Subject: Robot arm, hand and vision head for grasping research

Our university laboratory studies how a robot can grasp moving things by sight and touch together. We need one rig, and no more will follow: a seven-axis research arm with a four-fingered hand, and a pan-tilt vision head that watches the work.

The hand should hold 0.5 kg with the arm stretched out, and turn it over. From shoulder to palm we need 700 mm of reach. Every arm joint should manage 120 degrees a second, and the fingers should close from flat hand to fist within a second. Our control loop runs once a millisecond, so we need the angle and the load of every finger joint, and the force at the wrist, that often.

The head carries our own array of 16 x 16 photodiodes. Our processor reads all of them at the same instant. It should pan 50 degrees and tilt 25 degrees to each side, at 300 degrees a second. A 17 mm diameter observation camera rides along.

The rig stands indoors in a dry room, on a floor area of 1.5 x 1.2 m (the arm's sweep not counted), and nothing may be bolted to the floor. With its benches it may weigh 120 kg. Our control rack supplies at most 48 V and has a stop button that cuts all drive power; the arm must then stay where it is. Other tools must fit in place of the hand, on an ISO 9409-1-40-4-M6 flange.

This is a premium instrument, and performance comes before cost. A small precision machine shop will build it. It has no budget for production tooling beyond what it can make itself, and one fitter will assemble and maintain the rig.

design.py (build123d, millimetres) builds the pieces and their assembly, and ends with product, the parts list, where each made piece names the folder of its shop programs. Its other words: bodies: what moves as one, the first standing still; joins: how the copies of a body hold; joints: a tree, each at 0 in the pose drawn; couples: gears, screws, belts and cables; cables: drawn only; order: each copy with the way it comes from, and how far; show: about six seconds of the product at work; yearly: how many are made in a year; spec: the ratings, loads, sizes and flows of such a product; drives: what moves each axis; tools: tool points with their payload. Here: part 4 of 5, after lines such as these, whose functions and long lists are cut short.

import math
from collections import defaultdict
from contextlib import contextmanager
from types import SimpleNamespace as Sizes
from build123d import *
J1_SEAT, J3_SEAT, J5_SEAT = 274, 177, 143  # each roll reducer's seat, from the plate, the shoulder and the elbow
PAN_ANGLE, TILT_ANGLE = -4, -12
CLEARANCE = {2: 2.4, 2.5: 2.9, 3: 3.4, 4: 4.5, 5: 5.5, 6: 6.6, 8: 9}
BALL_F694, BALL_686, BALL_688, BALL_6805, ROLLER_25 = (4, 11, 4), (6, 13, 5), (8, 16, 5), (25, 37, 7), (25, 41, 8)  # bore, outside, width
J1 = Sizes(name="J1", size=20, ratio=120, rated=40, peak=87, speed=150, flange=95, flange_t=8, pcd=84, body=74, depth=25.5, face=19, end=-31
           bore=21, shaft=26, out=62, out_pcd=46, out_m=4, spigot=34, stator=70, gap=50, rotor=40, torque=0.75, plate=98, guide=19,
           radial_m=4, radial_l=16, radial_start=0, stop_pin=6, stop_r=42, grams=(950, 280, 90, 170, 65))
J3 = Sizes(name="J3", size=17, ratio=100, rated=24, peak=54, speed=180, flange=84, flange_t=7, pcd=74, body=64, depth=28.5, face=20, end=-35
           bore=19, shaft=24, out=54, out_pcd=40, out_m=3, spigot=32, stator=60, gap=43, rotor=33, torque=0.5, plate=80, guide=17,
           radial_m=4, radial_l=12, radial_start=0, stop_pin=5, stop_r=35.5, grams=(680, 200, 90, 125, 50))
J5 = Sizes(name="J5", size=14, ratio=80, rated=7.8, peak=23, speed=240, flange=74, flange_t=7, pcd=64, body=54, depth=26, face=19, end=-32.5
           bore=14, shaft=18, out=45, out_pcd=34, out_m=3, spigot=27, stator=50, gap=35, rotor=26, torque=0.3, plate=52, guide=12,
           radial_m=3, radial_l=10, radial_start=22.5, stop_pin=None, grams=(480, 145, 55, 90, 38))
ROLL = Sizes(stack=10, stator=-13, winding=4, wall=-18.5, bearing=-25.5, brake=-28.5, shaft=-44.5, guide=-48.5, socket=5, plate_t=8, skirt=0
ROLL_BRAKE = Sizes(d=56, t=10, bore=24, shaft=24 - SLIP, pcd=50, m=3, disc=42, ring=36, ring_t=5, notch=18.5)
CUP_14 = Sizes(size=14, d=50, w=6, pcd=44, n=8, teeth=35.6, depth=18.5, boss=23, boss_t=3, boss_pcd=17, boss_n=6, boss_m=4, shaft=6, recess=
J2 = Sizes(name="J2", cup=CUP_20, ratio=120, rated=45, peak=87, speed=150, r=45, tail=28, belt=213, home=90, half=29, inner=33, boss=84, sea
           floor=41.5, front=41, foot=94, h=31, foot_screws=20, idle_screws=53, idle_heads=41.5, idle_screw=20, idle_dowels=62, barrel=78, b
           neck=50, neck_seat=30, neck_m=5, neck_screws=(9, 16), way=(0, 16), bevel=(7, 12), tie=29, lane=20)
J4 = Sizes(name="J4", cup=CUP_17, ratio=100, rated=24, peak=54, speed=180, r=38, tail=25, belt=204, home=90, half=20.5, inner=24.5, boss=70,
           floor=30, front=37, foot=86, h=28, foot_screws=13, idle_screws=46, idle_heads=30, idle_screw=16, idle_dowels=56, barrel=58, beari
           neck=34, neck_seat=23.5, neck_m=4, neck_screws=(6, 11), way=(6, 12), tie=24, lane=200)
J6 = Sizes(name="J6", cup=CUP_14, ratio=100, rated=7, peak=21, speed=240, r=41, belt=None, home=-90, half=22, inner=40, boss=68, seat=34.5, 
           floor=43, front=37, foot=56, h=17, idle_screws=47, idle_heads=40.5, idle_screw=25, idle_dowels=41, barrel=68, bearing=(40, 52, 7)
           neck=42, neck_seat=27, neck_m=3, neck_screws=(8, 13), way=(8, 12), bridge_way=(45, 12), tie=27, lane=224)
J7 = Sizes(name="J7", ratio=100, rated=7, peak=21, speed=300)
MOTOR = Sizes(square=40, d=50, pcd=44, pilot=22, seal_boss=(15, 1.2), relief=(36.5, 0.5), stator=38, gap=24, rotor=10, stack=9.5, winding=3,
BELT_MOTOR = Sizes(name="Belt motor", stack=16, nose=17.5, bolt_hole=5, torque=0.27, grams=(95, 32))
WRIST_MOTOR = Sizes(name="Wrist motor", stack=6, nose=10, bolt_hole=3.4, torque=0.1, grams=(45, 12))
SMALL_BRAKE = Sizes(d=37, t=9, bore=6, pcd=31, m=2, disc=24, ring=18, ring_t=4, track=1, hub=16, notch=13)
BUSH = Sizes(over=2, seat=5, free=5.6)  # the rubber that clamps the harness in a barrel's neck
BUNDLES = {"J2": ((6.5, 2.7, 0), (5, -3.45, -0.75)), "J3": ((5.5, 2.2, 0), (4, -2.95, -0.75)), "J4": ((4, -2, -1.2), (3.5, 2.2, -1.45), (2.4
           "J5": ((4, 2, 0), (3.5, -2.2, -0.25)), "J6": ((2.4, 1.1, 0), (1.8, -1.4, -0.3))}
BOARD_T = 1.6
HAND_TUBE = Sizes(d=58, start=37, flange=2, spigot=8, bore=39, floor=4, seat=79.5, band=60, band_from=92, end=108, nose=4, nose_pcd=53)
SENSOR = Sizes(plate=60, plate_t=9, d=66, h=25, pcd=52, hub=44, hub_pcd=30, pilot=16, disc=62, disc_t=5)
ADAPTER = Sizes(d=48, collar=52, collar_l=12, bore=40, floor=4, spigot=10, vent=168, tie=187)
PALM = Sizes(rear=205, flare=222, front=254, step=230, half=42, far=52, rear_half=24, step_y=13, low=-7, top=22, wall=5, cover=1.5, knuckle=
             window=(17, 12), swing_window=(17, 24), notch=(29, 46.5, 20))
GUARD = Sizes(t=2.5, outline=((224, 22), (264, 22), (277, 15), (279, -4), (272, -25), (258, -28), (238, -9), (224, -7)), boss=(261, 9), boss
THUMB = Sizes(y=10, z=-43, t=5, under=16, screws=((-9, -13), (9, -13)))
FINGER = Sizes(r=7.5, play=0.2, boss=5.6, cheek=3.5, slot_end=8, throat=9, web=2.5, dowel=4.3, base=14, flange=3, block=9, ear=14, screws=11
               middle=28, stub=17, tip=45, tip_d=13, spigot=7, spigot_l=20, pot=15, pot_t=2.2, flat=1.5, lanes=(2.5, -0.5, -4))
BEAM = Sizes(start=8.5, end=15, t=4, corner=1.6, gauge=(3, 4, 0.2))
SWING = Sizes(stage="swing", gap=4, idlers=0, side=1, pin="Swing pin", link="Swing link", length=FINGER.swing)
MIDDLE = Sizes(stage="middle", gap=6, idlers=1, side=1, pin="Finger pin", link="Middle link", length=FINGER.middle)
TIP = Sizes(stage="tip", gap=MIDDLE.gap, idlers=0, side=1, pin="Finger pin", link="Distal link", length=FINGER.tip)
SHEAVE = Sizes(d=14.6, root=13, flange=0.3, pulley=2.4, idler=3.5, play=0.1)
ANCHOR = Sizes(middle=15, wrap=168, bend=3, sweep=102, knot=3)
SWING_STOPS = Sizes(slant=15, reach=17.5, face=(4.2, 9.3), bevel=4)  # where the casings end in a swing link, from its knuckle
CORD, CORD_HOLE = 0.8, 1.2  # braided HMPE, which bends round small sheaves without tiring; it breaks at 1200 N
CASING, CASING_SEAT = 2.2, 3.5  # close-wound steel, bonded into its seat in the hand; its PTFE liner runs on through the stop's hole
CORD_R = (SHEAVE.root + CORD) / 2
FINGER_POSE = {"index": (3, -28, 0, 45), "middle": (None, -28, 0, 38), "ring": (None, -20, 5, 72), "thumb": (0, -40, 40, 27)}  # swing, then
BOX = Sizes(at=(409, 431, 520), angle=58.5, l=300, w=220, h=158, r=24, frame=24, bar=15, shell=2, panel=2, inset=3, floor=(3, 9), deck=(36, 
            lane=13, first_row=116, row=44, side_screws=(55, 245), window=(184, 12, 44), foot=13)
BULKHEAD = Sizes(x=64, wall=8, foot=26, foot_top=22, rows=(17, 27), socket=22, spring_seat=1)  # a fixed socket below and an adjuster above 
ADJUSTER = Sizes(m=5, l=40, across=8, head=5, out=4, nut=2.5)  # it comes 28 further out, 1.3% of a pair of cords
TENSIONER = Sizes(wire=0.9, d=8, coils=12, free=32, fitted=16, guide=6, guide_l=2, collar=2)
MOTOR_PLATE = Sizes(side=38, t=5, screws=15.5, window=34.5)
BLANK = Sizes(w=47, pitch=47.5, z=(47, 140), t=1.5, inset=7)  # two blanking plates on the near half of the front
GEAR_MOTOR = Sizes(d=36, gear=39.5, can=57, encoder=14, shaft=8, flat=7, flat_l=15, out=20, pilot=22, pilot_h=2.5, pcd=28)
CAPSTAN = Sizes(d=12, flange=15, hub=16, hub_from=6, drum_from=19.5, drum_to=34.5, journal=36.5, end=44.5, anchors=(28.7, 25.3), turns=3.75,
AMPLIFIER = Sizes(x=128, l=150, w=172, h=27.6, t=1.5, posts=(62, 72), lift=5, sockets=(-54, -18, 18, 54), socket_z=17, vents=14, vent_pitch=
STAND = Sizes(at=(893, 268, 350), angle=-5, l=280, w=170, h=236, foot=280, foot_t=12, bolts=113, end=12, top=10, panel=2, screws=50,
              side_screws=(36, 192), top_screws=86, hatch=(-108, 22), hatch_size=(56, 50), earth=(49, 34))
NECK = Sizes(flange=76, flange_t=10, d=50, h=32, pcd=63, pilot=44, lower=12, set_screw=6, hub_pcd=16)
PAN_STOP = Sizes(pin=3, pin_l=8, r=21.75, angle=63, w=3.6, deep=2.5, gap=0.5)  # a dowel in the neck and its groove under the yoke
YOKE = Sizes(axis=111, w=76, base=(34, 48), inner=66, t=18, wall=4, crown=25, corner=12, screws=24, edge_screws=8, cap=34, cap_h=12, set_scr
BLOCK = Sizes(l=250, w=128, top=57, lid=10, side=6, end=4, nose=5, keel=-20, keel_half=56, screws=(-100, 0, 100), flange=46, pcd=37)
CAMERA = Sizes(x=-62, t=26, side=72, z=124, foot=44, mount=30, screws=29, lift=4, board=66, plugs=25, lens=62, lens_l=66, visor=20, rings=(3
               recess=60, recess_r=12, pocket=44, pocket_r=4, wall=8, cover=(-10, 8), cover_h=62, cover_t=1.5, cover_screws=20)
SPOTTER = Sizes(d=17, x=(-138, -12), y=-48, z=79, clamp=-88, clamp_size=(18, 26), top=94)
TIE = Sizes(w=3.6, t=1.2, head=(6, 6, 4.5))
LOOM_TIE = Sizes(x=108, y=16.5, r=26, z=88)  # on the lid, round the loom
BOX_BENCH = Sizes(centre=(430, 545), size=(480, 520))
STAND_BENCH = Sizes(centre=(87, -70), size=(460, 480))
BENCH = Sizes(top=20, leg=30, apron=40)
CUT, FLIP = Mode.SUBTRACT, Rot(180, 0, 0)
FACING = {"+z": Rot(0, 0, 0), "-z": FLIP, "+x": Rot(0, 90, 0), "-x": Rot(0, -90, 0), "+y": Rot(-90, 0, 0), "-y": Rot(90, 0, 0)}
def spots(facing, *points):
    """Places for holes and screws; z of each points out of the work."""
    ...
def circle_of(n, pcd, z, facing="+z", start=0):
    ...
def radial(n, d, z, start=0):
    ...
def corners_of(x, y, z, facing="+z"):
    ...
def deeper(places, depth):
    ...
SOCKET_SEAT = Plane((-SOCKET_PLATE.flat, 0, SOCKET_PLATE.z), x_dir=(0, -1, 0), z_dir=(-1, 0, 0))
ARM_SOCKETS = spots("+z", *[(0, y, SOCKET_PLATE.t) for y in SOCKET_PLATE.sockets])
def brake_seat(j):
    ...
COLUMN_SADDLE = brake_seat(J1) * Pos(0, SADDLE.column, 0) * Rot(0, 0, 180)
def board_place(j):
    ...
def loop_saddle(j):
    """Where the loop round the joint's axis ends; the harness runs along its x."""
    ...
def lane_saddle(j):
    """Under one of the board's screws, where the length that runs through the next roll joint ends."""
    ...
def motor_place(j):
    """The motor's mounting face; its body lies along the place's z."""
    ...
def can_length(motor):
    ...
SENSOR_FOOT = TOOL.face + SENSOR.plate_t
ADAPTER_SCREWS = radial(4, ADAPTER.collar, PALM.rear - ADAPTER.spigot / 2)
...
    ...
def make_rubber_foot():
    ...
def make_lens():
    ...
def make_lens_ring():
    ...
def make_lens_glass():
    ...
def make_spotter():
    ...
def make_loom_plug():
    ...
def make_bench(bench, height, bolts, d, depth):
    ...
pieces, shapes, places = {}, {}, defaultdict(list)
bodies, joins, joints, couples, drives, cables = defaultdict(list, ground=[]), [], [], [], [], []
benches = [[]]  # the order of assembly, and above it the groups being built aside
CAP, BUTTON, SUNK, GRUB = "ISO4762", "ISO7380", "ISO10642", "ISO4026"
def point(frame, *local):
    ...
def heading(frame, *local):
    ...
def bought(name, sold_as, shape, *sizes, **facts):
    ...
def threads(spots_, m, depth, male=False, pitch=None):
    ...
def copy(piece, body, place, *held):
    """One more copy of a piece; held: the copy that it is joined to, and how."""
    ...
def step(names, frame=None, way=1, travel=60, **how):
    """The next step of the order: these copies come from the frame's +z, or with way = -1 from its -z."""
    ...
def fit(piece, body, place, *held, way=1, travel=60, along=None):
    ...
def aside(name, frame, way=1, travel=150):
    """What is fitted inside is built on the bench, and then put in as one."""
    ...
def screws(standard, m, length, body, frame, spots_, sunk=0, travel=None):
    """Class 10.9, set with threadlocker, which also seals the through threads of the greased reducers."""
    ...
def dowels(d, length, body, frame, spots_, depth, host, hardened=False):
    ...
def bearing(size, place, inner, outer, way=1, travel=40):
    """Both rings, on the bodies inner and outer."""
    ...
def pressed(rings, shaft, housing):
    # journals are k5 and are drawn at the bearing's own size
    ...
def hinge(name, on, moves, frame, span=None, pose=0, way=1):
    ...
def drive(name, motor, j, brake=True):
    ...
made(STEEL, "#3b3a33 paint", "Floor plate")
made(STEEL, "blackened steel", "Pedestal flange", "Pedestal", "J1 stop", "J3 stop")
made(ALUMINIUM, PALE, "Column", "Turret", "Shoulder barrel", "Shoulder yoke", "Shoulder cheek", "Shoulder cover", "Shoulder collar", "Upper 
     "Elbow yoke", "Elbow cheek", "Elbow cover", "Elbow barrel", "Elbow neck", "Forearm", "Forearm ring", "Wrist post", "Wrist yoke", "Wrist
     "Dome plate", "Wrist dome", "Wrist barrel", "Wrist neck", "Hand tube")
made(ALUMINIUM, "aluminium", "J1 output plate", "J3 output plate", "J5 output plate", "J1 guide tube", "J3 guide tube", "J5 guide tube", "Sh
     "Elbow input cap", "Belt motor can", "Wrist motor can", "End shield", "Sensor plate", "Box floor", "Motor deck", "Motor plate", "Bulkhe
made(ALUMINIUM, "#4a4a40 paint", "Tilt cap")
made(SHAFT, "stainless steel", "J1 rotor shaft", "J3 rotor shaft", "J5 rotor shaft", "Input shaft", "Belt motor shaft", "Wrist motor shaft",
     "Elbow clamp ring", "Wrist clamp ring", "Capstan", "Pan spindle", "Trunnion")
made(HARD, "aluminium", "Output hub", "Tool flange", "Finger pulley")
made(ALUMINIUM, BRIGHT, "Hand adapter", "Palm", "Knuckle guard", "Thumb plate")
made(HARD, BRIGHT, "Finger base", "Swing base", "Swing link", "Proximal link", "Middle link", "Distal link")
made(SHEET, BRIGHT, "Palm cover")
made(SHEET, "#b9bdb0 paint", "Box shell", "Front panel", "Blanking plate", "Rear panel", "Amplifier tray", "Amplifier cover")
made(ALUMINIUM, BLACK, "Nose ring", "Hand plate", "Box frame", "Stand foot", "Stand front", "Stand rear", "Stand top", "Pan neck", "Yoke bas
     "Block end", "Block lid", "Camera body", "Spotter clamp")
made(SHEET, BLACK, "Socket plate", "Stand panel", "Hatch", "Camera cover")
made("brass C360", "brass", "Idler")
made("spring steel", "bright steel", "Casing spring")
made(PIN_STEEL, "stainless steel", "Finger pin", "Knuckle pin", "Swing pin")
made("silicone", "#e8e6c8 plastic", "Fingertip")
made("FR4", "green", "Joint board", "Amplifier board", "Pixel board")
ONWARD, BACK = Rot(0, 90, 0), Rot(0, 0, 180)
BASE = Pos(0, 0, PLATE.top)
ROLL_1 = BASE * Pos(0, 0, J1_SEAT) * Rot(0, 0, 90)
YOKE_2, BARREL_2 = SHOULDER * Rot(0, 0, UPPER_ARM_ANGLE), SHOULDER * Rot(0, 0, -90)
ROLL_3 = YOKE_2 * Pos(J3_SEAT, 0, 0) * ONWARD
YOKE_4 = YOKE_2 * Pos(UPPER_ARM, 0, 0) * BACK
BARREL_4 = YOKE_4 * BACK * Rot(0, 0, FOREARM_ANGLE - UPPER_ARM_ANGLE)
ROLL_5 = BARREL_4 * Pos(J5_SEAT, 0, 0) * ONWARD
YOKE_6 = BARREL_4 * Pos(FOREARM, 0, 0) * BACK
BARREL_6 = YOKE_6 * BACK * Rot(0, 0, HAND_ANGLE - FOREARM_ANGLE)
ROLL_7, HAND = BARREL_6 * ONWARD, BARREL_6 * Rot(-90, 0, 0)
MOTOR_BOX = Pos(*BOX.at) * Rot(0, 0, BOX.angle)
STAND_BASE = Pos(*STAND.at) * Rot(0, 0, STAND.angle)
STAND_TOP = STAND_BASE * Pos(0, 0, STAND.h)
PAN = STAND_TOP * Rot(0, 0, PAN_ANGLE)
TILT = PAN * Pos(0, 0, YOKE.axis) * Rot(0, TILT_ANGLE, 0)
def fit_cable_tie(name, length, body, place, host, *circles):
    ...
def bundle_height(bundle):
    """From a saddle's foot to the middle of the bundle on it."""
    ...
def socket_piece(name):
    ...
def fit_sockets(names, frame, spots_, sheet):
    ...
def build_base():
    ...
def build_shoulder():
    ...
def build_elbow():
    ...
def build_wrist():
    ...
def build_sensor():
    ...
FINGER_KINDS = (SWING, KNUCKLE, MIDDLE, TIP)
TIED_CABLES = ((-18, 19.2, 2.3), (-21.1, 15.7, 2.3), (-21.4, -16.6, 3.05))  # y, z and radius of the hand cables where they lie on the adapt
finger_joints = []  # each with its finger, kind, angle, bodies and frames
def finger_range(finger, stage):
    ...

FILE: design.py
def build_finger(finger):
    """No joint is glued: with its set screw loosened, a pin slides out away from its potentiometer and frees the link."""
    f, frame, parent_body = FINGER, HAND * FINGER_BASES[finger], "hand"
    parent = fit("Finger base" if FINGER_POSE[finger][0] is None else "Swing base", "hand", frame)
    pot = "hollow-shaft potentiometer 10 kohm, 15 x 2.2, D bore 4"
    foil = bought("Strain gauge", "foil strain gauge, two parallel grids of 1000 ohm", make_strain_gauge, material="polyimide", finish="#c8742a plastic", grams=0.02)
    for kind, angle in zip(FINGER_KINDS, FINGER_POSE[finger]):
        if angle is None:
            continue
        body, link_frame, wide = f"{finger} {kind.stage}", frame * Rot(0, 0, -angle), fork_half(kind)
        pin_frame = link_frame * Rot(0, 0, 90 * kind.side)
        for side in (frame, frame * FLIP):  # each bearing goes into the gap, and is pressed outward
            joins.append([bearing(BALL_F694, side * Pos(0, 0, wide) * FLIP, body, parent_body)[1], parent, "press"])
            last = benches[-1].pop()
            step(last["put"], path=[[round(length * v, 3) for v in heading(side, *way)] for length, way in ((BALL_F694[2], (0, 0, -1)), (2 * f.r + 1, (1, 0, 0)))])
        with aside(body, link_frame * ONWARD, travel=25):
            link = fit(kind.link, body, link_frame)
            fit("Finger pulley", body, link_frame * Pos(0, 0, lane_z(kind, 0) - SHEAVE.pulley / 2), along=link_frame * ONWARD, way=-1, travel=16)
            dowels(2, 6, body, link_frame, spots("+z", (f.dowel, 0, root_half(kind))), 6, link)
            for k in range(kind.idlers):  # a short slave pin holds the idlers until the pin pushes it out; they turn freely, and are listed with the link
                fit("Idler", body, link_frame * Pos(0, 0, lane_z(kind, k + 1) - SHEAVE.idler / 2), along=link_frame * ONWARD, way=-1, travel=16)
            for facing, side in (("+y", 1), ("-y", -1)):
                fit(foil, body, link_frame * Pos(GAUGE_X, side * BEAM.t / 2, gauge_z(kind)) * FACING[facing], link, "glue", travel=10)
            if kind is TIP:
                fit("Fingertip", body, link_frame * Pos(f.stub, 0, 0) * ONWARD, link, "glue", travel=25)
        fit(kind.pin, body, pin_frame, way=-1, travel=28)
        screws(GRUB, 2, 5, body, link_frame, pin_screw(kind), sunk=f.r - f.flat - 5)
        step([copy(bought("Potentiometer", pot, make_potentiometer, material="PBT", finish="#d9d9cc plastic", grams=0.6), parent_body, frame * Pos(0, 0, wide), parent, "glue"),
              copy(bought("Potentiometer rotor", pot, make_potentiometer_rotor, material="acetal", finish="black plastic", grams=0.1), body, pin_frame * Pos(0, 0, wide))], frame, travel=5)
        hinge(body, parent_body, body, frame, finger_range(finger, kind.stage), angle, way=-1)
        finger_joints.append(Sizes(finger=finger, kind=kind, angle=angle, name=body, on=parent_body, frame=frame, link=link_frame))
        frame, parent, parent_body = link_frame * (SWING_KNUCKLE if kind is SWING else Pos(kind.length, 0, 0)), link, body


def build_hand():
    with aside("hand", ROLL_7, travel=20):
        fit("Palm", "hand", HAND)
        fit("Thumb plate", "hand", HAND, along=ROLL_7, travel=8)
        screws(CAP, 3, 12, "hand", HAND, THUMB_SCREWS, sunk=-THUMB.t)
        for finger, base in FINGER_BASES.items():
            with aside(finger, ROLL_7, travel=60):
                build_finger(finger)
            screws(CAP, 2.5, 8, "hand", HAND * base, BASE_SCREWS)
        fit("Knuckle guard", "hand", HAND * GUARD_PLACE, travel=10)
        screws(BUTTON, 2.5, 6, "hand", HAND, GUARD_SCREWS, sunk=-GUARD.t)
        fit("Palm cover", "hand", HAND, travel=10)
        screws(CAP, 2, 6, "hand", HAND, PALM_COVER_SCREWS, sunk=-PALM.cover)
    screws(SUNK, 3, 12, "hand", ROLL_7, ADAPTER_SCREWS)
    fit_cable_tie("Hand cable tie", 300, "hand", HAND * Plane.YZ.offset(ADAPTER.tie).location, "Hand adapter-1", (0, 0, ADAPTER.d / 2), *TIED_CABLES)


# ---------------------------------------------------------------- the motor box
# Each amplifier's limit is set to the friction of its casing, so that 180 N arrive in the hand; no cord pulls more than 345 N at its capstan.
# The three cords at a knuckle load each of its 350 N bearings with 320 N at most.
# The bearing in the floor takes three quarters of a grip's pull on the capstan, and leaves 90 N to the gearhead; the upper cord leaves it 165 N.
FINGER_DRIVE = Sizes(rated=1, peak=1.1, speed=300)
HEAD_DRIVE = Sizes(rated=3, peak=6, speed=360)
BOX_ENDS = [MOTOR_BOX * Rot(0, 0, -90) * ON_EDGE, MOTOR_BOX * Pos(BOX.l, 0, 0) * Rot(0, 0, 90) * ON_EDGE]
AMPLIFIER_CASE = MOTOR_BOX * AMPLIFIER_PLACE


def fit_gear_motor(title, place, fixed, moving, shaft_place=None):
    encoder = title == "Head motor"
    sold_as = "DC servo motor 24 V {} W with 36 mm planetary gearhead, {} to 1, 3 N m".format(*(40, 50) if encoder else (20, 100)) + ", and encoder" * encoder
    case = bought(title, sold_as, make_gear_motor, encoder, material="steel and zinc", finish="blackened steel", grams=410 if encoder else 380, threads=threads(GEAR_MOTOR_SCREWS, 3, 7))
    shaft = bought(title + " shaft", sold_as, make_gear_motor_shaft, material="steel C45", finish="steel", grams=10)
    motor = [copy(case, fixed, place), copy(shaft, moving, shaft_place or place)]
    step(motor, place, -1, 30)
    return motor


def build_bulkhead():
    a, t, face = ADJUSTER, TENSIONER, MOTOR_BOX * ADJUSTERS[0]
    fit("Bulkhead", "ground", MOTOR_BOX)
    nut = bought(f"Lock nut M{a.m}", f"ISO4035 M{a.m}", make_nut, a.across, a.m, a.nut)
    adjuster = bought("Casing adjuster", f"Bowden casing adjuster M{a.m} x {a.l}, casing socket {BULKHEAD.socket} deep", make_adjuster, material="brass", finish="brass", grams=7,
                      threads=threads([Location()], a.m, a.l, True))
    with aside("adjusters", face, travel=a.l):
        step([copy(adjuster, "ground", MOTOR_BOX * spot) for spot in deeper(ADJUSTERS, -a.out)])
        step([copy(nut, "ground", MOTOR_BOX * spot) for spot in ADJUSTERS], face, -1, a.l)
    collar = bought("Casing collar", f"crimp-on stop collar for a {CASING} casing, flange {t.d}", make_casing_collar, material="brass", finish="brass", grams=1.5)
    seats = [MOTOR_BOX * spot for row in SPRING_SEATS.values() for spot in row]
    step([copy("Casing spring", "ground", seat_) for seat_ in seats], face, travel=10)
    step([copy(collar, "ground", seat_ * Pos(0, 0, t.fitted)) for seat_ in seats], face, travel=10)


def build_chassis():
    floor = fit("Box floor", "ground", MOTOR_BOX)
    for joint, spot in zip(finger_joints, OUTBOARD_BEARINGS):  # the journal slides in the inner ring
        joins.append([bearing(BALL_688, MOTOR_BOX * spot * Pos(0, 0, -BALL_688[2]), joint.name + " capstan", "ground", travel=10)[1], floor, "press"])
    with aside("bulkhead", MOTOR_BOX, travel=30):
        build_bulkhead()
    screws(CAP, 3, 14, "ground", MOTOR_BOX, BULKHEAD_FOOT, sunk=-FLOOR_T)
    fit("Motor deck", "ground", MOTOR_BOX)
    screws(CAP, 3, 16, "ground", MOTOR_BOX, BULKHEAD_TOP, sunk=-DECK_T)
    foot = bought("Rubber foot", f"rubber foot 20 x {BOX.foot} with a steel bush for M5", make_rubber_foot, material="rubber and steel", finish="black rubber", grams=7)
    step([copy(foot, "ground", MOTOR_BOX * spot * FLIP, floor, "glue") for spot in BOX_FEET], MOTOR_BOX, -1, 10)
    for end in BOX_ENDS:
        fit("Box frame", "ground", end)
        screws(CAP, 3, 16, "ground", end, spots("+z", *[(x, y, 0) for x, y in BOX_TIES]), sunk=BOX.frame - 8)


def build_finger_drives():
    """A motor's plate is tightened once the journal is in its bearing, and so finds its line."""
    for joint, spot in zip(finger_joints, BOX_MOTORS):
        body, place = joint.name + " capstan", MOTOR_BOX * spot
        with aside(joint.name + " motor", place, -1, CAPSTAN.end):
            motor = fit_gear_motor("Finger motor", place, "ground", body)
            fit("Motor plate", "ground", place, travel=25)
            screws(CAP, 3, 10, "ground", place, GEAR_MOTOR_SCREWS[::2], sunk=-MOTOR_PLATE.t)
            fit("Capstan", body, place, travel=20)
            screws(GRUB, 4, 5, body, place, CAPSTAN_SCREW)
        hinge(body, "ground", body, place)
        # a capstan also turns, by the same ratio, with each idler that its cord passes
        couples.append({"follows": body, "drive": joint.name, "ratio": round(2 * CORD_R / (CAPSTAN.d + CORD), 3), "cable": True})
        drive(joint.name, motor, FINGER_DRIVE, brake=False)
        if joint.kind in (MIDDLE, TIP):
            drives[-1]["with"] = joint.on
    screws(CAP, 3, 12, "ground", MOTOR_BOX, [spot * place for spot in BOX_MOTORS for place in MOTOR_PLATE_SCREWS])


def build_amplifier():
    a, case = AMPLIFIER, AMPLIFIER_CASE
    fit("Box shell", "ground", MOTOR_BOX)
    fit("Amplifier tray", "ground", case)
    spacer = bought("Spacer 6x5", "aluminium spacer 6 x 3.2 x 5", make_sleeve, 6, 3.2, a.lift, material="aluminium", finish="aluminium", grams=0.3)
    step([copy(spacer, "ground", case * spot) for spot in deeper(AMPLIFIER_POSTS, -a.t)], case)
    fit("Amplifier board", "ground", case * Pos(0, 0, a.t + a.lift))
    over = a.t + a.lift + BOARD_T
    post = bought("Standoff M3x18", "hexagon standoff M3 x 18, tapped through", make_nut, 5.5, 3, a.h - a.t - over, material="brass", finish="brass", grams=3,
                  threads=threads([Pos(0, 0, a.h - a.t - over)], 3, a.h - a.t - over))
    step([copy(post, "ground", case * spot) for spot in deeper(AMPLIFIER_POSTS, -over)], case)
    screws(CAP, 3, 16, "ground", case, corners_of(*a.posts, -BOX.shell, "-z"))
    fit_sockets(("Sensor socket", "Finger socket A", "Finger socket B", "Finger socket C"), case, AMPLIFIER_SOCKETS, a.t)
    fit_sockets(("Rack socket",), case, spots("+x", (a.l / 2, 0, a.socket_z)), a.t)
    fit("Amplifier cover", "ground", case)  # it comes off with four screws to balance the gauges
    screws(BUTTON, 3, 8, "ground", case, AMPLIFIER_POSTS, sunk=-a.h)


def build_motor_box():
    height = BOX.at[2] + BOX.floor[0] - BOX.foot
    bolts = [Pos(*(MOTOR_BOX * spot).position - Vector(*BOX_BENCH.centre, height + BOX.foot)) for spot in BOX_FEET]
    table = copy(bought("Box bench", f"laboratory bench 480 x 520, {height} high, drilled on site", make_bench, BOX_BENCH, height, bolts, CLEARANCE[5], BENCH.top,
                        material="aluminium and laminate", finish="#2c3026 paint", grams=12000), "ground", Pos(*BOX_BENCH.centre, height))
    step([table], BASE, travel=10)
    with aside("motor box", MOTOR_BOX, travel=20):
        build_chassis()
        build_finger_drives()
        with aside("front panel", BOX_ENDS[0], travel=20):
            fit("Front panel", "ground", BOX_ENDS[0])
            for blank in BLANKS:
                fit("Blanking plate", "ground", BOX_ENDS[0] * blank, travel=10)
                screws(BUTTON, 3, 8, "ground", BOX_ENDS[0] * blank, BLANK_SCREWS)
                nut = bought("Nut M3", "ISO4032 M3", make_nut, 5.5, 3, 2.4)
                step([copy(nut, "ground", BOX_ENDS[0] * blank * spot) for spot in deeper(BLANK_SCREWS, BLANK.t + BOX.panel + 2.4)], BOX_ENDS[0], -1, 8)
        with aside("rear panel", BOX_ENDS[1], travel=20):
            fit("Rear panel", "ground", BOX_ENDS[1])
            fit_sockets(("Motor socket A", "Motor socket B"), BOX_ENDS[1], BOX_SOCKETS, BOX.panel)
        for end in BOX_ENDS:
            screws(BUTTON, 3, 8, "ground", end, PANEL_SCREWS, sunk=-BOX.panel)
        with aside("shell", MOTOR_BOX, travel=170):
            build_amplifier()
        screws(BUTTON, 3, 8, "ground", MOTOR_BOX, SHELL_SCREWS)
    # bolted from under the bench, so that the casings can't drag it
    washer, under = bought("Washer M5", "ISO7089 M5", make_sleeve, 10, 5.3, 1), deeper(BOX_FEET, -BOX.foot - BENCH.top)
    step([copy(washer, "ground", MOTOR_BOX * spot) for spot in under], MOTOR_BOX, -1, 10)
    screws(CAP, 5, 40, "ground", MOTOR_BOX, under, sunk=-1)


# ---------------------------------------------------------------- the vision head
SIDES = (ON_EDGE, Rot(0, 0, 180) * ON_EDGE)  # toward the near and the far side
LOOM_PLUG = STAND_BASE * Pos(268, 10, -STAND.foot_t)
PIXEL_BOARD = TILT * Pos(SENSOR_SEAT, 0, CAMERA.z) * ONWARD


def build_stand():
    s, frame = STAND, STAND_BASE
    fit("Stand top", "ground", frame)
    motor = fit_gear_motor("Head motor", frame * Pos(0, 0, STAND_UNDER), "ground", "yoke", PAN * Pos(0, 0, -s.top))
    screws(CAP, 3, 10, "ground", frame, circle_of(4, GEAR_MOTOR.pcd, s.h - 2, start=45), sunk=3.5)
    with aside("neck", STAND_TOP, travel=20):
        neck = fit("Pan neck", "ground", STAND_TOP)
        with aside("spindle", PAN, -1, 40):
            spindle = fit("Pan spindle", "yoke", PAN)
            screws(GRUB, 4, 10, "yoke", PAN, radial(1, 29, NECK.set_screw), sunk=1.5)
            lower = bearing(BALL_6805, PAN * Pos(0, 0, NECK.lower), "yoke", "ground")
        upper = bearing(BALL_6805, PAN * Pos(0, 0, NECK.h - BALL_6805[2]), "yoke", "ground")
    for pair_ in (lower, upper):
        pressed(pair_, spindle, neck)
    screws(CAP, 4, 14, "ground", STAND_TOP, NECK_SCREWS, sunk=4.5)
    dowels(PAN_STOP.pin, PAN_STOP.pin_l, "ground", STAND_TOP, PAN_STOP_PIN, PAN_STOP_DEPTH, neck)
    fit("Stand rear", "ground", frame, way=-1, travel=10)
    fit("Stand front", "ground", frame * BACK, way=-1, travel=10)
    screws(CAP, 4, 16, "ground", frame, stand_ties(s.h, "+z"), sunk=4.5)
    fit("Stand foot", "ground", frame, way=-1, travel=10)
    screws(CAP, 4, 16, "ground", frame, stand_ties(-s.foot_t, "-z"), sunk=5)
    for side in SIDES:
        place = frame * side * Pos(0, 0, STAND_INNER)
        fit("Stand panel", "ground", place, travel=70)
        screws(BUTTON, 3, 8, "ground", place, spots("+z", *[(x, y, s.panel) for x, y in PANEL_EDGE + PANEL_TOP]))
    fit(socket_piece("Head socket"), "ground", frame * STAND_SOCKET, travel=15)
    fit(bought("Cable gland", "GLAND M12", make_gland), "ground", frame * STAND_GLAND, travel=10)
    fit("Hatch", "ground", frame, travel=10)
    screws(CAP, 4, 10, "ground", frame, HATCH_SCREWS, sunk=-s.panel)
    screws(BUTTON, 4, 8, "ground", frame, EARTH_SCREW)
    hinge("pan", "ground", "yoke", STAND_TOP, (-60, 60), PAN_ANGLE)  # pan and tilt find their zeros against their stops
    drive("pan", motor, HEAD_DRIVE, brake=False)


def build_camera():
    c, s = CAMERA, SPOTTER
    lid, t, under = fit("Block lid", "head", TILT), LOOM_TIE, BLOCK.top - BLOCK.lid + 0.3
    fit_cable_tie("Loom tie", 300, "head", TILT * Plane.YZ.offset(t.x).location, lid, (t.y + t.r - 0.3, under, 0.3), (t.y, t.z, t.r), (t.y - t.r + 0.3, under, 0.3))
    with aside("camera", TILT, travel=10):
        fit("Camera body", "head", TILT)
        optics, mount = "lens 50 mm f/1.4, M30 x 1 mount", TILT * Pos(c.x, 0, c.z) * FACING["-x"]
        step([copy(bought("Lens barrel", optics, make_lens, material="aluminium", finish="#17181a paint", grams=210, threads=threads([Location()], c.mount, 7, True, 1)), "head", mount),
              copy(bought("Lens glass", optics, make_lens_glass, material="glass", finish="clear", grams=30), "head", mount * Pos(0, 0, c.lens_l - 10)),
              *[copy(bought("Lens ring", optics, make_lens_ring, material="aluminium", finish="aluminium", grams=6), "head", mount * Pos(0, 0, z)) for z in c.rings]], mount, travel=12)
        fit("Pixel board", "head", PIXEL_BOARD, travel=10)
        screws(CAP, 3, 8, "head", TILT, SENSOR_SCREWS, sunk=-BOARD_T)
        for cover in CAMERA_COVERS:
            fit("Camera cover", "head", TILT * cover, travel=10)
            screws(BUTTON, 2.5, 6, "head", TILT * cover, CAMERA_COVER_SCREWS)
    screws(CAP, 4, 20, "head", TILT, CAMERA_FOOT_SCREWS)
    with aside("spotter", TILT * SIDES[0], travel=40):
        fit("Spotter clamp", "head", TILT)
        fit(bought("Spotter camera", "remote-head CCD camera 17 mm with lens, 12 V 2 W", make_spotter, material="aluminium", finish="#17181a paint", grams=60), "head",
            TILT * Pos(s.x[1], s.y, s.z) * FACING["-x"], travel=95)
        screws(GRUB, 4, 6, "head", TILT, spots("+z", (s.clamp, s.y, s.z + s.d / 2 + 6)))
    screws(CAP, 4, 16, "head", TILT, CLAMP_SCREWS)

def build_head():
    y, outer, rings = YOKE, YOKE.inner + YOKE.t, []
    fit("Yoke base", "yoke", PAN, travel=10)
    screws(CAP, 3, 16, "yoke", PAN, circle_of(4, NECK.hub_pcd, y.base[1], start=45), sunk=6)
    with aside("head", PAN, travel=20):
        build_camera()
        for side in SIDES:
            with aside(f"block side {len(places['Block side']) + 1}", TILT, -1, 10):
                dowels(4, 10, "head", TILT * side, TILT_STOP, BLOCK.side, fit("Block side", "head", TILT * side))
                fit("Trunnion", "head", TILT * side, way=-1, travel=30)
                screws(CAP, 3, 10, "head", TILT * side, TRUNNION_SCREWS)
                if side is SIDES[1]:
                    screws(GRUB, 4, 6, "head", TILT * side, radial(1, 20, y.set_screw, 90), sunk=1)
                rings.append(bearing(BALL_6805, PAN * Pos(0, 0, y.axis) * side * Pos(0, 0, y.inner), "head", "yoke", travel=20))
        screws(CAP, 3, 16, "head", TILT, LID_SCREWS)
        for turn in (TILT, TILT * BACK):
            fit("Block end", "head", turn, along=turn * ONWARD, travel=10)
            screws(BUTTON, 3, 10, "head", turn, END_SCREWS)
    for k, side in enumerate(SIDES):
        frame = PAN * Pos(0, 0, y.axis) * side
        with aside(f"cheek {k + 1}", frame, travel=30):
            part = fit("Yoke cheek", "yoke", frame)
            screws(BUTTON, 3, 6, "yoke", frame, YOKE_EDGE_SCREWS)
            if k:
                motor = fit_gear_motor("Head motor", frame * Pos(0, 0, outer) * FLIP, "yoke", "head", TILT * side * Pos(0, 0, outer) * Rot(0, 0, 90) * FLIP)
            else:
                fit("Tilt cap", "yoke", frame, travel=10)
            screws(CAP, 3, 10 if k else 16, "yoke", frame, TILT_MOTOR_SCREWS, travel=35)
        pressed(rings[k], f"Trunnion-{k + 1}", part)  # the cheek goes on warm
        screws(CAP, 5, 20, "yoke", frame, YOKE_SCREWS, sunk=9)
    hinge("tilt", "yoke", "head", PAN * Pos(0, 0, y.axis) * FACING["+y"], (-30, 30), TILT_ANGLE)
    drive("tilt", motor, HEAD_DRIVE, brake=False)


def build_vision_head():
    height, bolts = STAND.at[2] - STAND.foot_t, [Pos(-STAND_BENCH.centre[0], -STAND_BENCH.centre[1], 0) * spot for spot in STAND_BOLTS]
    table = bought("Stand bench", f"optical bench 460 x 480, {height} high, tapped M6", make_bench, STAND_BENCH, height, bolts, 6, 14, material="aluminium", finish="#30332b paint",
                   grams=10000, threads=threads(bolts, 6, 14))
    table = fit(table, "ground", STAND_BASE * Pos(*STAND_BENCH.centre, -STAND.foot_t), travel=10)
    with aside("stand", STAND_BASE, travel=10):
        build_stand()
    screws(CAP, 6, 16, "ground", STAND_BASE, STAND_BOLTS, sunk=6.5)
    build_head()
    fit(bought("Loom plug", "rectangular cable plug, 300 pins, 30 V 1 A", make_loom_plug, material="zinc and PBT", finish="#3a3c36 plastic", grams=140), "ground", LOOM_PLUG, table, "rests", travel=10)


build_base()
build_shoulder()
build_elbow()
build_wrist()
build_sensor()
build_hand()
build_motor_box()
build_vision_head()


# ================================================================ cables
# Mains, fuses, supplies, amplifiers and the stop button stand in the control rack; its cables end at the sockets, and nothing here is over 48 V.
#   48 V 20 A: seven AC servo amplifiers -> pedestal's M25 power socket -> base plug -> power trunk, 0.5 mm2 PTFE cores -> 8 A motor plugs -> stators; 7 A peak at J1
#     and J2, 5.5 A at J3 and J4, 3.5 A at J5 to J7
#   24 V 2 A: brake relay -> the same socket, trunk and plugs -> seven brakes, 0.2 A each. The socket's 24 pins take 21 phases, the brakes' pair and earth
#   5 V 1 A: serial inputs -> pedestal's M16 signal socket -> base plug -> signal trunk -> joint boards -> encoders and home switches. Its 24 pins take 7 data pairs,
#     6 switches, supply, ground, the encoders' battery and the screen. The encoders are absolute, so every motor holds its load before the brakes lift;
#     the switches only set the turn counts again after a change of battery
#   24 V 25 A: fourteen DC servo amplifiers, held to 1.2 A at most -> the box's two sockets -> finger motors; two of 4 A peak -> the stand's socket -> pan and tilt motors and their encoders
#   12 V 1 A: analogue inputs -> amplifier's rear socket -> amplifier board -> hand cables, 5 V and three cores a joint -> potentiometers and strain bridges; 12 V -> force sensor
#   5 V 1 A: pixel processor -> loom plug -> loom -> pixel board; 12 V 0.2 A in the grey cable -> spotter camera
#   The two-channel stop button drops the contactor of the 48 V and both 24 V rails, and the brakes fall in.
WORLD = Location()
DARK, GREY, WHITE, BARE, BRAID = "black rubber", "#6d7168 plastic", "#dfe0d2 plastic", "stainless steel", "white HMPE cord"
CORES = ["#e8862a plastic", "#f0ead0 plastic", "#e9cf3a plastic", "#c8401e plastic", "#5f8f86 plastic", "#7a4a22 plastic"]


def via(body, frame, *points, shift=(0, 0, 0)):
    return [(body, Vector(point(frame * Pos(*shift), *local))) for local in points]


def draw(d, finish, stations):
    cables.append({"d": d, "finish": finish, "through": [[body, [round(v, 2) for v in spot], [round(v, 4) for v in way.normalized()]] for body, spot, way in stations]})


def cable(d, finish, *legs):
    """Through its points in turn; at each it heads between the two neighbours."""
    stations = [station for leg in legs for station in leg]
    chords = [b[1] - a[1] for a, b in zip(stations, stations[1:])]
    ways = [chords[0], *[a.normalized() * a.length ** 0.5 + b.normalized() * b.length ** 0.5 for a, b in zip(chords, chords[1:])], chords[-1]]
    draw(d, finish, [(*station, way) for station, way in zip(stations, ways)])


def on_cable(piece, station):
    """A sleeve at one point of the last cable."""
    body, spot, way = cables[-1]["through"][station]
    step([copy(piece, body, Plane(spot, z_dir=way).location * Pos(0, 0, -shapes[piece][-1] / 2))], in_place="threaded")


def across(middles, k, u, v):
    """A point beside the k-th middle of a run, square to the run."""
    way = (Vector(middles[min(k + 1, len(middles) - 1)]) - Vector(middles[max(k - 1, 0)])).normalized()
    level = way.cross(Vector(0, 0, 1)).normalized()
    return tuple(Vector(middles[k]) + level * u + level.cross(way) * v)


# ---------------------------------------------------------------- inside the arm
# The two trunks are loose PTFE cores in braided sleeves, in three lengths that plug together in the idle cheeks. Every joint has its own run between two clamps, and no
# plug or socket lies in such a run: a hanging loop under J1, a full turn round each pitch axis, and a slack run through J3 and J5. The plugs at the outer end of
# each length pass its roll joint's guide tube one after another, so that it is drawn in and out as a finished part.
MOTOR_LEAD, BRAKE_LEAD, ENCODER_LEAD, FLAT_CORES = 2.4, 1.4, 1.8, 1.2
# in-line plugs: section, corner radius, cable and length, and their contacts
PLUGS = {"Base power plug": ((22, 22, 10.5, 6.5, 40), "21 ways, 8 A 60 V"), "Base signal plug": ((15, 15, 7, 5, 34), "24 ways, 1 A 30 V"),
         "Shoulder power plug": ((8.5, 13.5, 2, 5.5, 22), "15 ways, 6 A 60 V"), "Shoulder signal plug": ((6, 8, 1.5, 4, 14), "15 ways, 1 A 30 V"),
         "Elbow power plug": ((8.5, 8.5, 2, 4, 22), "9 ways, 6 A 60 V"), "Elbow signal plug": ((6, 6, 1.5, 3.5, 14), "9 ways, 1 A 30 V"),
         "Motor plug": ((6, 8, 1.5, MOTOR_LEAD, 20), "6 ways, 8 A 60 V"), "Encoder plug": ((4, 6, 1, ENCODER_LEAD, 14), "6 ways, 1 A 30 V")}
BOARD_SOCKETS = {"trunk": (-7.5, 0), "pitch": (-0.5, 0), "roll": (-14.5, 6.5)}  # on a joint board: the signal trunk's, and one for each drive's encoder
FORKS = {"J2": ("upper arm", YOKE_2), "J4": ("elbow fork", YOKE_4), "J6": ("wrist fork", YOKE_6)}
BARRELS = {"J2": ("turret", BARREL_2), "J4": ("forearm", BARREL_4), "J6": ("wrist", BARREL_6)}
# The corners of each way: in the base from the floor plate, at a pitch joint from its axis on the floor of its idle cheek. A name stands for a plug midway
WAYS = {
    "base": {
        "power": ["Base power plug", (34, 2, 53), (32, 22, 101), (13, 47, 181), (39, 28, 197)],
        "signal": ["Base signal plug", (13, 2, 96), (16, 17, 125), (12, 36, 178), (34, 17, 195)],
        "power loop": [(41, -34, 198), (-1, -49, 181), (-44, -17, 133), (-25, 7, 105), (1, 4, 131)],
        "signal loop": [(35, -26, 206), (0, -41, 184), (-31, -20, 145), (-15, -8, 118), (4, -2, 135)],
        "motor": [(0, 23, 187), (-24, 34, 148), (-5, 35, 95), (0, 22, 63), "Motor plug", (-40, 14, 53)],
        "encoder": [(-7, 21, 186), (-30, 26, 159), (-18, 26, 126), (-12, 19, 104), "Encoder plug", (-39, 9, 93)]},
    "J2": {
        "loop": [(-2, -13, -45), (12, -8, -11), (19, 0, 9), (21, 40, 32), (-17, 22, 13), (-37, 0, 19)],
        "power": [(-9, -32, 12), "Shoulder power plug", (32, -17, 13)],
        "signal": [(-8, -23, 13), (-3, -21, 12), "Shoulder signal plug", (24, -11, 12), (31, -10, 13)],
        "window": [(70, -9, 16), (75, -3, -42)],
        "pitch motor": [(80, 2, -34), (73, 4, -8), (63, -7, 18), (51, -18, 19), "Motor plug", (14, -32, 19), (-5, -35, 21)],
        "roll motor": [(81, 1, -20), (74, 8, -12), (60, -7, 5), (50, -18, 5), "Motor plug", (12, -33, 5), (-5, -34, 4)],
        "pitch encoder": [(75, 10, -30), (60, 8, 21), (43, -1, 16)],
        "roll encoder": [(78, 7, -30), (67, 6, -2), (56, 9, 19), (31, 6, 22)],
        "cores": [(-5, -19, 19), (20, -12, 18), (34, -1, 17)]},
    "J4": {
        "loop": [(-7, -10, -25), (10, -5, -2), (15, -1, 6), (13, 26, 21), (-16, 17, 17), (-26, -1, 18)],
        "power": [(27, -11, 10), "Elbow power plug", (-4, -20, 13)],
        "signal": [(29, -17, 11), (20, -24, 7), "Elbow signal plug", (-1, -29, 10), (-9, -26, 14)],
        "window": [(59, -7, 13), (69, -6, -7), (80, -4, -15), (89, -1, -31)],
        "pitch motor": [(77, 0, -15), (66, 8, 0), (59, 11, 6), "Motor plug", (29, 18, 17), (20, 5, 14), (23, -9, 13)],
        "roll motor": [(-7, -23, 18), (1, -27, 17), "Motor plug", (30, -19, 17)],
        "pitch encoder": [(71, 6, -12), (56, 2, 16), (39, 0, 17)],
        "roll encoder": [(-5, -24, 15), (5, -15, 20), (21, -1, 20), (24, 6, 16)],
        "cores": [(25, -17, 15), (22, -8, 18), (28, 0, 16)],
        "forearm": [(46, 0, 5), (62, 0, 1)],
        "forearm motor": [(62, 0, 21), (51, 0, 9)],
        "forearm encoder": [(63, 4, 22), (52, 2, 9)]},
    "J6": {
        "loop": [(2, -5, -34), (2, -5, -10), (10, 4, 10), (5, 26, 15), (-28, 25, 13), (-33, -3, 13)],
        "window": [(39, -1, -51), (50, 0, 10)],
        "pitch motor": [(20, 1, -118), (31, 8, -110), (28, 3, -96), (42, -3, -91), (42, 3, -20), (44, 3, 9), (46, 17, 15), "Motor plug", (9, 21, 1), (10, 3, 3), (20, -15, 11)],
        "roll motor": [(-8, -29, 13), "Motor plug", (22, -22, 11)],
        "pitch encoder": [(25, 13, -123), (25, 5, -93), (43, 1, -96), (46, 5, -8), (46, 1, 18), (34, -1, 17)],
        "roll encoder": [(-5, -24, 12), (17, -4, 16), (19, 5, 17)],
        "cores": [(23, -18, 9), (20, -8, 18), (23, 1, 18)],
        "hand motor": [(37, 0, 16), (30, 1, 10)],
        "hand encoder": [(34, -1, 9)]}}


def lead(d, finish, *legs):
    """A cable from corner to corner, each rounded as widely as its two straights allow."""
    items, corners = [item for leg in legs for item in leg], []
    for k, item in enumerate(items):
        if isinstance(item, str):
            (body, start), (_, end), (sizes, contacts) = items[k - 1], items[k + 1], PLUGS[item]
            way = (end - start).normalized()
            corners += [(body, (start + end + way * side * sizes[-1]) / 2) for side in (-1, 1)]
            plug = bought(item, f"keyed latching in-line connector, {contacts}", make_plug, *sizes, material="PA66", finish="black plastic", grams=round(sizes[0] * sizes[1] * sizes[-1] / 700, 1))
            step([copy(plug, body, Plane(corners[-2][1], way.cross(Vector(0, 1, 0)), way).location)], in_place="threaded")
        else:
            corners.append(item)
    runs = [b[1] - a[1] for a, b in zip(corners, corners[1:])]
    turns = [0, *[math.tan(math.radians(a.get_angle(b)) / 2) for a, b in zip(runs, runs[1:])], 0]
    stations = [(*corners[0], runs[0])]
    for k, ((body, spot), a, b) in enumerate(zip(corners[1:], runs, runs[1:]), 1):
        before, after = a.normalized(), b.normalized()
        if turns[k] < 0.01:
            stations.append((body, spot, before + after))
            continue
        radius = min(a.length / sum(turns[k - 1:k + 1]), b.length / sum(turns[k:k + 2]))
        apex = spot + (after - before).normalized() * radius * (math.hypot(1, turns[k]) - 1)
        stations += [(body, spot - before * radius * turns[k], before), *[(body, apex, before + after)] * (turns[k] > 0.25), (body, spot + after * radius * turns[k], after)]
    stations.append((*corners[-1], runs[-1]))
    kept = [station for station, following in zip(stations[1:], stations[2:]) if min((station[1] - other[1]).length for other in (following, stations[0])) > 0.5]
    draw(d, finish, [stations[0], *kept, stations[-1]])


def in_cheek(j, way, beside=0):
    fork_body, frame = FORKS[j.name]
    return along(fork_body, frame * FLIP * Pos(0, beside, j.floor), WAYS[j.name][way])


def along(body, frame, corners):
    return [corner if isinstance(corner, str) else via(body, frame, corner)[0] for corner in corners]


def clamped(joint, k, body, place):
    """The k-th cable of a joint's bundle, on both sides of its tie."""
    _, u, v = BUNDLES[joint][k]
    return via(body, place, *[(x, -u, bundle_height(BUNDLES[joint]) + v) for x in (-TIE.w, TIE.w)])


def on_lane(j, k):
    fork_body, frame = FORKS[j.name]
    return clamped("J3" if j.belt else "J5", k, fork_body, frame * FLIP * lane_saddle(j))


def loop(j, k):
    """From a barrel's bush once round the joint's axis to the saddle on the cheek's shelf."""
    (fork_body, frame), (link, barrel_frame), (_, u, v) = FORKS[j.name], BARRELS[j.name], BUNDLES[j.name][k]
    floor, neck, saddle = frame * FLIP * Pos(0, 0, j.floor), barrel_frame * FLIP * Pos(j.neck_seat, 0, j.way[0]), frame * FLIP * loop_saddle(j)
    middles = [point(floor.inverse() * neck), *WAYS[j.name]["loop"], point(floor.inverse() * saddle, 0, 0, bundle_height(BUNDLES[j.name]))]
    turn = [via(link if middles[n][2] < 0 else fork_body, floor, across(middles, n, u, v))[0] for n in range(1, len(middles) - 1)]
    return via(link, neck, (0, u, v), (-BUSH.seat, u, v)) + turn + clamped(j.name, k, fork_body, saddle)


def to_board(j, socket):
    (fork_body, frame), (x, y) = FORKS[j.name], BOARD_SOCKETS[socket]
    return via(fork_body, frame * FLIP * board_place(j), (x, y, 8), (x, y, 7))


def to_socket(k, u=0):
    return via("ground", BASE * SOCKET_SEAT.location * ARM_SOCKETS[k], (u, 0, -10))


def drive_leads(j):
    """Where the stator's lead and the encoder's begin. The brake's two cores join the first in its sleeve."""
    rolls = {"J1": ("ground", ROLL_1), "J3": ("upper arm", ROLL_3), "J5": ("forearm", ROLL_5)}
    if j.name in rolls:
        (body, frame), brake, r, wall = rolls[j.name], ROLL_BRAKE, ROLL.lead_r, ROLL.wall - ROLL.brake
        seat_ = frame * brake_seat(j)
    else:
        body, frame = ("wrist", ROLL_7 * Pos(0, 0, HAND_TUBE.seat - CUP_14.w) * FLIP) if j is J7 else (FORKS[j.name][0], FORKS[j.name][1] * motor_place(j))
        brake, r, wall = SMALL_BRAKE, MOTOR.lead_r, MOTOR.shield + MOTOR.spigot
        seat_ = frame * Pos(0, 0, can_length(WRIST_MOTOR if j in (J6, J7) else BELT_MOTOR) + MOTOR.shield)
    lead(BRAKE_LEAD, DARK, via(body, seat_, (r + 3, -2.5, 1), (r, 0, 3)))
    return via(body, seat_, (r, 0, -wall - 0.5), (r, 0, 0)), via(body, seat_, (r, 6, brake.t + 1.5 + ENCODER_LEAD / 2))


def wire_arm():
    # in each idle cheek the cores of two drives leave the trunks for their plugs and the board, and the rest run on, thinner
    base, forearm, wrist = WAYS["base"], BARREL_4 * FLIP, BARREL_6 * FLIP
    for k, (trunk, finish) in enumerate((("power", DARK), ("signal", GREY))):
        (first, _, _), (second, u, _), (third, w, _) = (BUNDLES[joint][k] for joint in ("J2", "J3", "J4"))
        bush = loop(J2, k)[0][1]
        lead(first, finish, to_socket(k), along("ground", BASE, base[trunk]), clamped("J2", k, "ground", ROLL_1 * COLUMN_SADDLE), along("ground", BASE, base[trunk + " loop"]),
             via("turret", Pos(bush.X, bush.Y, 0) * ROLL_1, (0, 0, J1.end + ROLL.guide)), loop(J2, k))
        lead(second, finish, loop(J2, k)[-1:], in_cheek(J2, trunk), on_lane(J2, k), in_cheek(J2, "window", -u), in_cheek(J4, "window", u)[::-1], on_lane(J4, k))
        lead(third, finish, on_lane(J4, k)[1:], in_cheek(J4, trunk), loop(J4, k)[::-1], along("forearm", forearm * Pos(0, w, 0), WAYS["J4"]["forearm"]),
             via("wrist fork", forearm, (J5_SEAT + J5.face + ROLL.plate_t, w, 0)), in_cheek(J6, "window", -w), on_lane(J6, k))
    motor, encoder = drive_leads(J1)
    lead(MOTOR_LEAD, CORES[3], motor, along("ground", BASE, base["motor"]), to_socket(0, -7))
    lead(ENCODER_LEAD, GREY, encoder, along("ground", BASE, base["encoder"]), to_socket(1, -5))
    for j, roll in ((J2, J3), (J4, J5), (J6, J7)):
        power, signal = (loop(j, k)[-1:] if j is J2 else on_lane(j, k)[1:] for k in (0, 1))
        lead(FLAT_CORES, GREY, signal, in_cheek(j, "cores"), to_board(j, "trunk"))
        motor, encoder = drive_leads(j)
        lead(MOTOR_LEAD, CORES[3], motor, in_cheek(j, "pitch motor"), power)
        lead(ENCODER_LEAD, GREY, encoder, in_cheek(j, "pitch encoder"), to_board(j, "pitch"))
        motor, encoder = drive_leads(roll)
        if j is not J2:  # these two cross the pitch joint on their way back
            body, frame, link = ("forearm", forearm, "forearm") if j is J4 else ("wrist", wrist, "hand")
            motor += along(body, frame, WAYS[j.name][link + " motor"]) + loop(j, -2)
            encoder += along(body, frame, WAYS[j.name][link + " encoder"]) + loop(j, -1)
        lead(MOTOR_LEAD, CORES[3], motor, in_cheek(j, "roll motor"), power)
        lead(ENCODER_LEAD, GREY, encoder, in_cheek(j, "roll encoder"), to_board(j, "roll"))


# ---------------------------------------------------------------- from the motor box to the fingers
# The casings hang free in a deep loop. The controller keeps the palm within 600 of the box's window, where they still hang slack, and stops the arm if the wrist's
# sensor feels them pull 30 N; the joints' whole ranges are used with the hand off. The loop's points are listed with the links that push it along
BUNDLE = [("hand", (352, 28, 584), 13), ("forearm", (318, 46, 550), 17), ("forearm", (270, 76, 504), 24), ("turret", (206, 126, 436), 30), ("turret", (224, 170, 440), 30),
          ("turret", (257, 202, 460), 22), ("ground", (296, 240, 487), 12), ("ground", (352, 288, 527), 8)]  # its middle, and how far it is spread
# from each finger's window to the bundle: x, y, z, and the share of their spacing that the casings keep
PALM_WAYS = {"index": ((225, 38, 8, 1), (214, 37, 4, 0.7), (203, 35, -9, 0.45), (192, 29, -34, 0.4)),
             "middle": ((249, 0, 8, 1), (237, -4, 3, 0.7), (226, -16, -11, 0.45), (212, -24, -27, 0.4), (190, -18, -54, 0.4)),
             "ring": ((249, -28, 8, 1), (236, -28, 3, 0.7), (224, -28, -11, 0.45), (211, -28, -32, 0.4), (192, -20, -62, 0.4)),
             "thumb": ((210, 10, -43, 1), (196, 10, -47, 0.7), (181, 10, -60, 0.45))}


def in_disc(k, count):
    """Even places in a circle of radius 1."""
    r, turn = math.sqrt((k + 0.5) / count), math.radians(137.5 * k)
    return r * math.cos(turn), r * math.sin(turn)


def wound(r, start, end, z0, z1):
    """Points round a sheave, from one angle to another."""
    count = math.ceil(abs(end - start) / 45)
    turns = [math.radians(start + (end - start) * k / count) for k in range(count + 1)]
    return [(r * math.cos(turn), r * math.sin(turn), z0 + (z1 - z0) * k / count) for k, turn in enumerate(turns)]


def wire_finger_joint(number, joint, side):
    """One cord of a pull-pull pair, and its casing."""
    f, base, swing = FINGER, HAND * FINGER_BASES[joint.finger], next((other for other in finger_joints if other.finger == joint.finger and other.kind is SWING), None)
    chain = [joint] if joint is swing else [other for other in finger_joints if other.finger == joint.finger and other is not swing]
    lane, bypass = chain.index(joint), swing and joint is not swing
    if bypass:
        body, stop, behind = swing.name, chain[0].frame * swing_stop(side, f.lanes[lane]), (-f.lanes[lane], side * (PALM.swing_window[1] / 2 - 1.6))
        start = via(body, stop, (0, 0, -CASING_SEAT), (0, 0, 0)) + via("hand", base, (0, behind[0], behind[1] + side * 2), (-f.base, *behind))
    else:
        behind = (side * CORD_R, lane_z(SWING, 0) if swing else f.lanes[lane])
        body, stop = "hand", base * base_stop(side, behind[1])
        start = via(body, stop, (0, 0, -CASING_SEAT))
    _, wide, high = Vector(point(FINGER_BASES[joint.finger], 0, *behind)) - FINGER_BASES[joint.finger].position
    way, middles = [spot[:3] for spot in PALM_WAYS[joint.finger]], [middle for _, middle, _ in BUNDLE]
    palm = [across(way, k, wide * spot[3], high * spot[3]) for k, spot in enumerate(PALM_WAYS[joint.finger]) if k]
    (u, v), spring = in_disc(2 * number + (side > 0), 2 * len(finger_joints)), SPRING_SEATS[side][number]
    socket, bore = (TENSIONER.guide_l, ADJUSTER.head + ADJUSTER.l) if side > 0 else (BULKHEAD.spring_seat, BULKHEAD.foot - BULKHEAD.spring_seat)
    _, y, z = spring.position
    loop = [station for k, (on, _, spread) in enumerate(BUNDLE) for station in via(on, WORLD, across(middles, k, u * min(spread, 12), v * spread))]
    casing = (start + via("hand", base, (-f.base - PALM.wall, *behind)) + via("hand", HAND, *palm) + loop +
              via("ground", MOTOR_BOX, (-62, 0.55 * y - 6, z - 5), (0, 0.95 * y, z)) + via("ground", MOTOR_BOX * spring, *[(0, 0, out) for out in (TENSIONER.fitted + 10, TENSIONER.fitted, socket - BULKHEAD.socket)]))
    cable(CASING, WHITE if number % 3 else BARE, casing)
    track = lane_z(joint.kind, 0) + track_z(side)
    fingers = via(joint.name, joint.link * channel_centre(side), *wound(ANCHOR.bend, -side * ANCHOR.sweep, 0, track, track)[:-1])
    for k in range(lane, -1, -1):
        past, level = chain[k], lane_z(chain[k].kind, lane - k)
        leaves = side * (90 - SWING_STOPS.slant if bypass and k == 0 else 90)
        if k == lane:
            arc = wound(CORD_R, ANCHOR.middle - side * ANCHOR.wrap - past.angle, leaves, track, track)
        else:
            arc = wound(CORD_R, side * 90 - past.angle, leaves + side * 360, level - side * 1.04, level - side * 0.19)
        fingers += via(past.on, past.frame, *arc)
    drum = BOX_MOTORS[number]
    wrap = via(joint.name + " capstan", MOTOR_BOX * drum, *wound((CAPSTAN.d + CORD) / 2, -side * 90, side * (360 * CAPSTAN.turns - 90), drum.position.Z - z, CAPSTAN.anchors[side > 0]))
    (_, leaves), (_, meets) = via("ground", MOTOR_BOX * spring, (0, 0, -bore))[0], wrap[0]
    free = [("ground", leaves + (meets - leaves) * share) for share in (0, 0.1, 0.9)]
    cable(CORD, BRAID, fingers, via(body, stop, (0, 0, f.throat - f.base)), casing, free, wrap)

def wire_hand():
    for number, joint in enumerate(finger_joints):
        for side in (-1, 1):
            wire_finger_joint(number, joint, side)
        chain, over = [other for other in finger_joints if other.finger == joint.finger], fork_half(joint.kind) + 1.2
        lane, terminal = chain.index(joint), (-FINGER.pot / 2 - 1.5, 0, over)
        back, y = [], FINGER_BASES[joint.finger].position.Y
        for past in chain[:lane][::-1]:
            if past.kind is SWING:
                back += via(past.name, past.link, (past.kind.length - 8, -9.5, 14.5), (past.kind.length / 2, -4, 16.5))
            else:
                back += via(past.name, past.link, (past.kind.length / 2, 11.5, 8 - lane)) + via(past.on, past.frame, (-2, 11, 8 - lane))
        if joint.finger == "thumb":
            gather = [(228, -10, -50), (222, -19, -36), (212, -24, -25)]
        else:
            gather = [*([(235, 55, 19), (233, 54, 25.5), (229, 41, 26)] if joint.kind is SWING else [(257, 0.8 * y, 25.5), (246, 0.6 * y, 26)]), (225, -6, 25.5), (206, -14, 26)]
        cable(1.2, CORES[(1, 3)[number % 2]], via(joint.on, joint.frame, terminal, (-10.5, 8, over + 0.3)), back, via("hand", HAND, *gather, shift=(0, 1.3 * lane, 0)), via("hand", HAND, HAND_PLUGS[joint.finger == "thumb"]))
        foil, edge = BEAM.t / 2 + 0.5, root_half(joint.kind)  # one lead joins the foils round the beam, and the bridge's four cores leave the upper one
        cable(0.6, CORES[3], via(joint.name, joint.link, *[(GAUGE_X + 1, y, edge + z) for y, z in ((-foil, -2), (-foil, -0.2), (-1.6, 1.5), (1.6, 1.5), (foil, -0.2), (foil, -2))]))
        cable(0.8, CORES[3], via(joint.name, joint.link, (GAUGE_X - 0.5, foil + 0.1, edge - 2), (GAUGE_X - 0.5, foil + 1.5, edge + 0.5), (GAUGE_X - 3, 8.5, edge + 2)),
              via(joint.on, joint.frame, (0, 10.5, over - 1.5), (-7.5, 6.5, over + 0.3), terminal))
        motor = MOTOR_BOX * BOX_MOTORS[number]
        end, socket = -GEAR_MOTOR.gear - GEAR_MOTOR.can, BOX_SOCKETS[number // 7].position
        cable(2.5, CORES[number % 4], via("ground", motor, (0, 0, end), (3, 0, end - 3), (8, 0, end - 4.5), ((BOX.l - BOX_MOTORS[number].position.X) / 2 - 13, 0, end - 4.5)),
              via("ground", MOTOR_BOX, (BOX.l - 34, 0.92 * LANES[number], BOX_MOTORS[number].position.Z - end + 3.5), (BOX.l - 27, (3 * LANES[number] + socket.X) / 4, BOX.h - 24),
                  (BOX.l - 22, socket.X + 1.6 * (number % 7 - 3), socket.Y + 8), (BOX.l - 8, socket.X + 1.6 * (number % 7 - 3), socket.Y)))
    (_, before, _), (_, last, spread) = BUNDLE[-2:]  # a cord is tied round the casings where they reach the bench
    cable(1.5, DARK, via("ground", Plane(last, z_dir=(MOTOR_BOX.position - Vector(before))).location, *wound(spread + 2, 0, 405, 0, 1.5)))
    plugs = [via("ground", AMPLIFIER_CASE * socket, (-18, 0, 70), (0, 0, 30), (0, 0, 8)) for socket in AMPLIFIER_SOCKETS]
    sensor = via("hand", ROLL_7 * Pos(SENSOR.d / 2 + 7, 0, SENSOR_FOOT + 16), *SENSOR_WAY)
    low = [(384, -25, 496), (423, 10, 447), (444, 80, 462), (418, 170, 512), (362, 280, 554), (350, 370, 592)]
    cable(6, DARK, sensor, via("hand", WORLD, (388, -28, 575)), via("ground", WORLD, *low, (376, 412, 632)), plugs[0])
    coupling = bought("Cable coupling", "in-line circular connector 11 x 26, 30 V 1 A", make_sleeve, 11, 6, 26, material="nickel-plated brass", finish="nickel", grams=9)
    on_cable(coupling, -4)
    cable(6, DARK, via("hand", HAND, HAND_PLUGS[1], (ADAPTER.tie, *TIED_CABLES[2][:2]), (165, -22, -22), (154, -23, -45)), via("hand", WORLD, (398, -30, 570)), via("ground", WORLD, *low, (352, 422, 630), shift=(2, 7, 6)), plugs[1])
    on_cable(coupling, -4)
    for k in (2, 3):
        tie = HAND * Pos(ADAPTER.tie, *TIED_CABLES[k - 2][:2])
        cable(4.5, WHITE, via("hand", tie, (11, -2, 3), (0, 0, 0), (-15, -4, -2), (-31, -19, -18)), via("hand", WORLD, (388, -42, 625), shift=(0, 5 * (k - 2), 0)),
              via("ground", WORLD, (379, -36, 517), (415, 0, 440), (436, 76, 448), (400, 190, 505), (322, 370, 572), (306, 440, 628), shift=(5 * (k - 2), 4 * (k - 2), 0)), plugs[k])
    for socket in AMPLIFIER_SOCKETS + spots("+x", (AMPLIFIER.l / 2, 0, AMPLIFIER.socket_z)):
        cable(3, GREY, via("ground", AMPLIFIER_CASE * socket, (0, 0, -10), (0, 0, -16)),
              via("ground", AMPLIFIER_CASE, (math.copysign(AMPLIFIER.plugs, socket.position.X), socket.position.Y, AMPLIFIER.t + AMPLIFIER.lift + BOARD_T + 2)))


SENSOR_WAY = ((0, 0, 0), (4, 0, 0), (16, -4, 0), (28, -16, 0), (31, -37, 0), (15, -58, 1), (-40, -66, 6))  # from its gland in an easy bend under the sensor
HAND_PLUGS = ((198, -22, 21), (200, -25, -21))  # where the fingers' leads are spliced into the hand cables


# ---------------------------------------------------------------- the vision head
LOOM = [(10, 10, 462), (62, 10, 458), (117, 10, 444), (165, 10, 392), (174, 10, 320), (171, 10, 255), (173, 10, 160), (174, 10, 150)]  # in the stand's frame
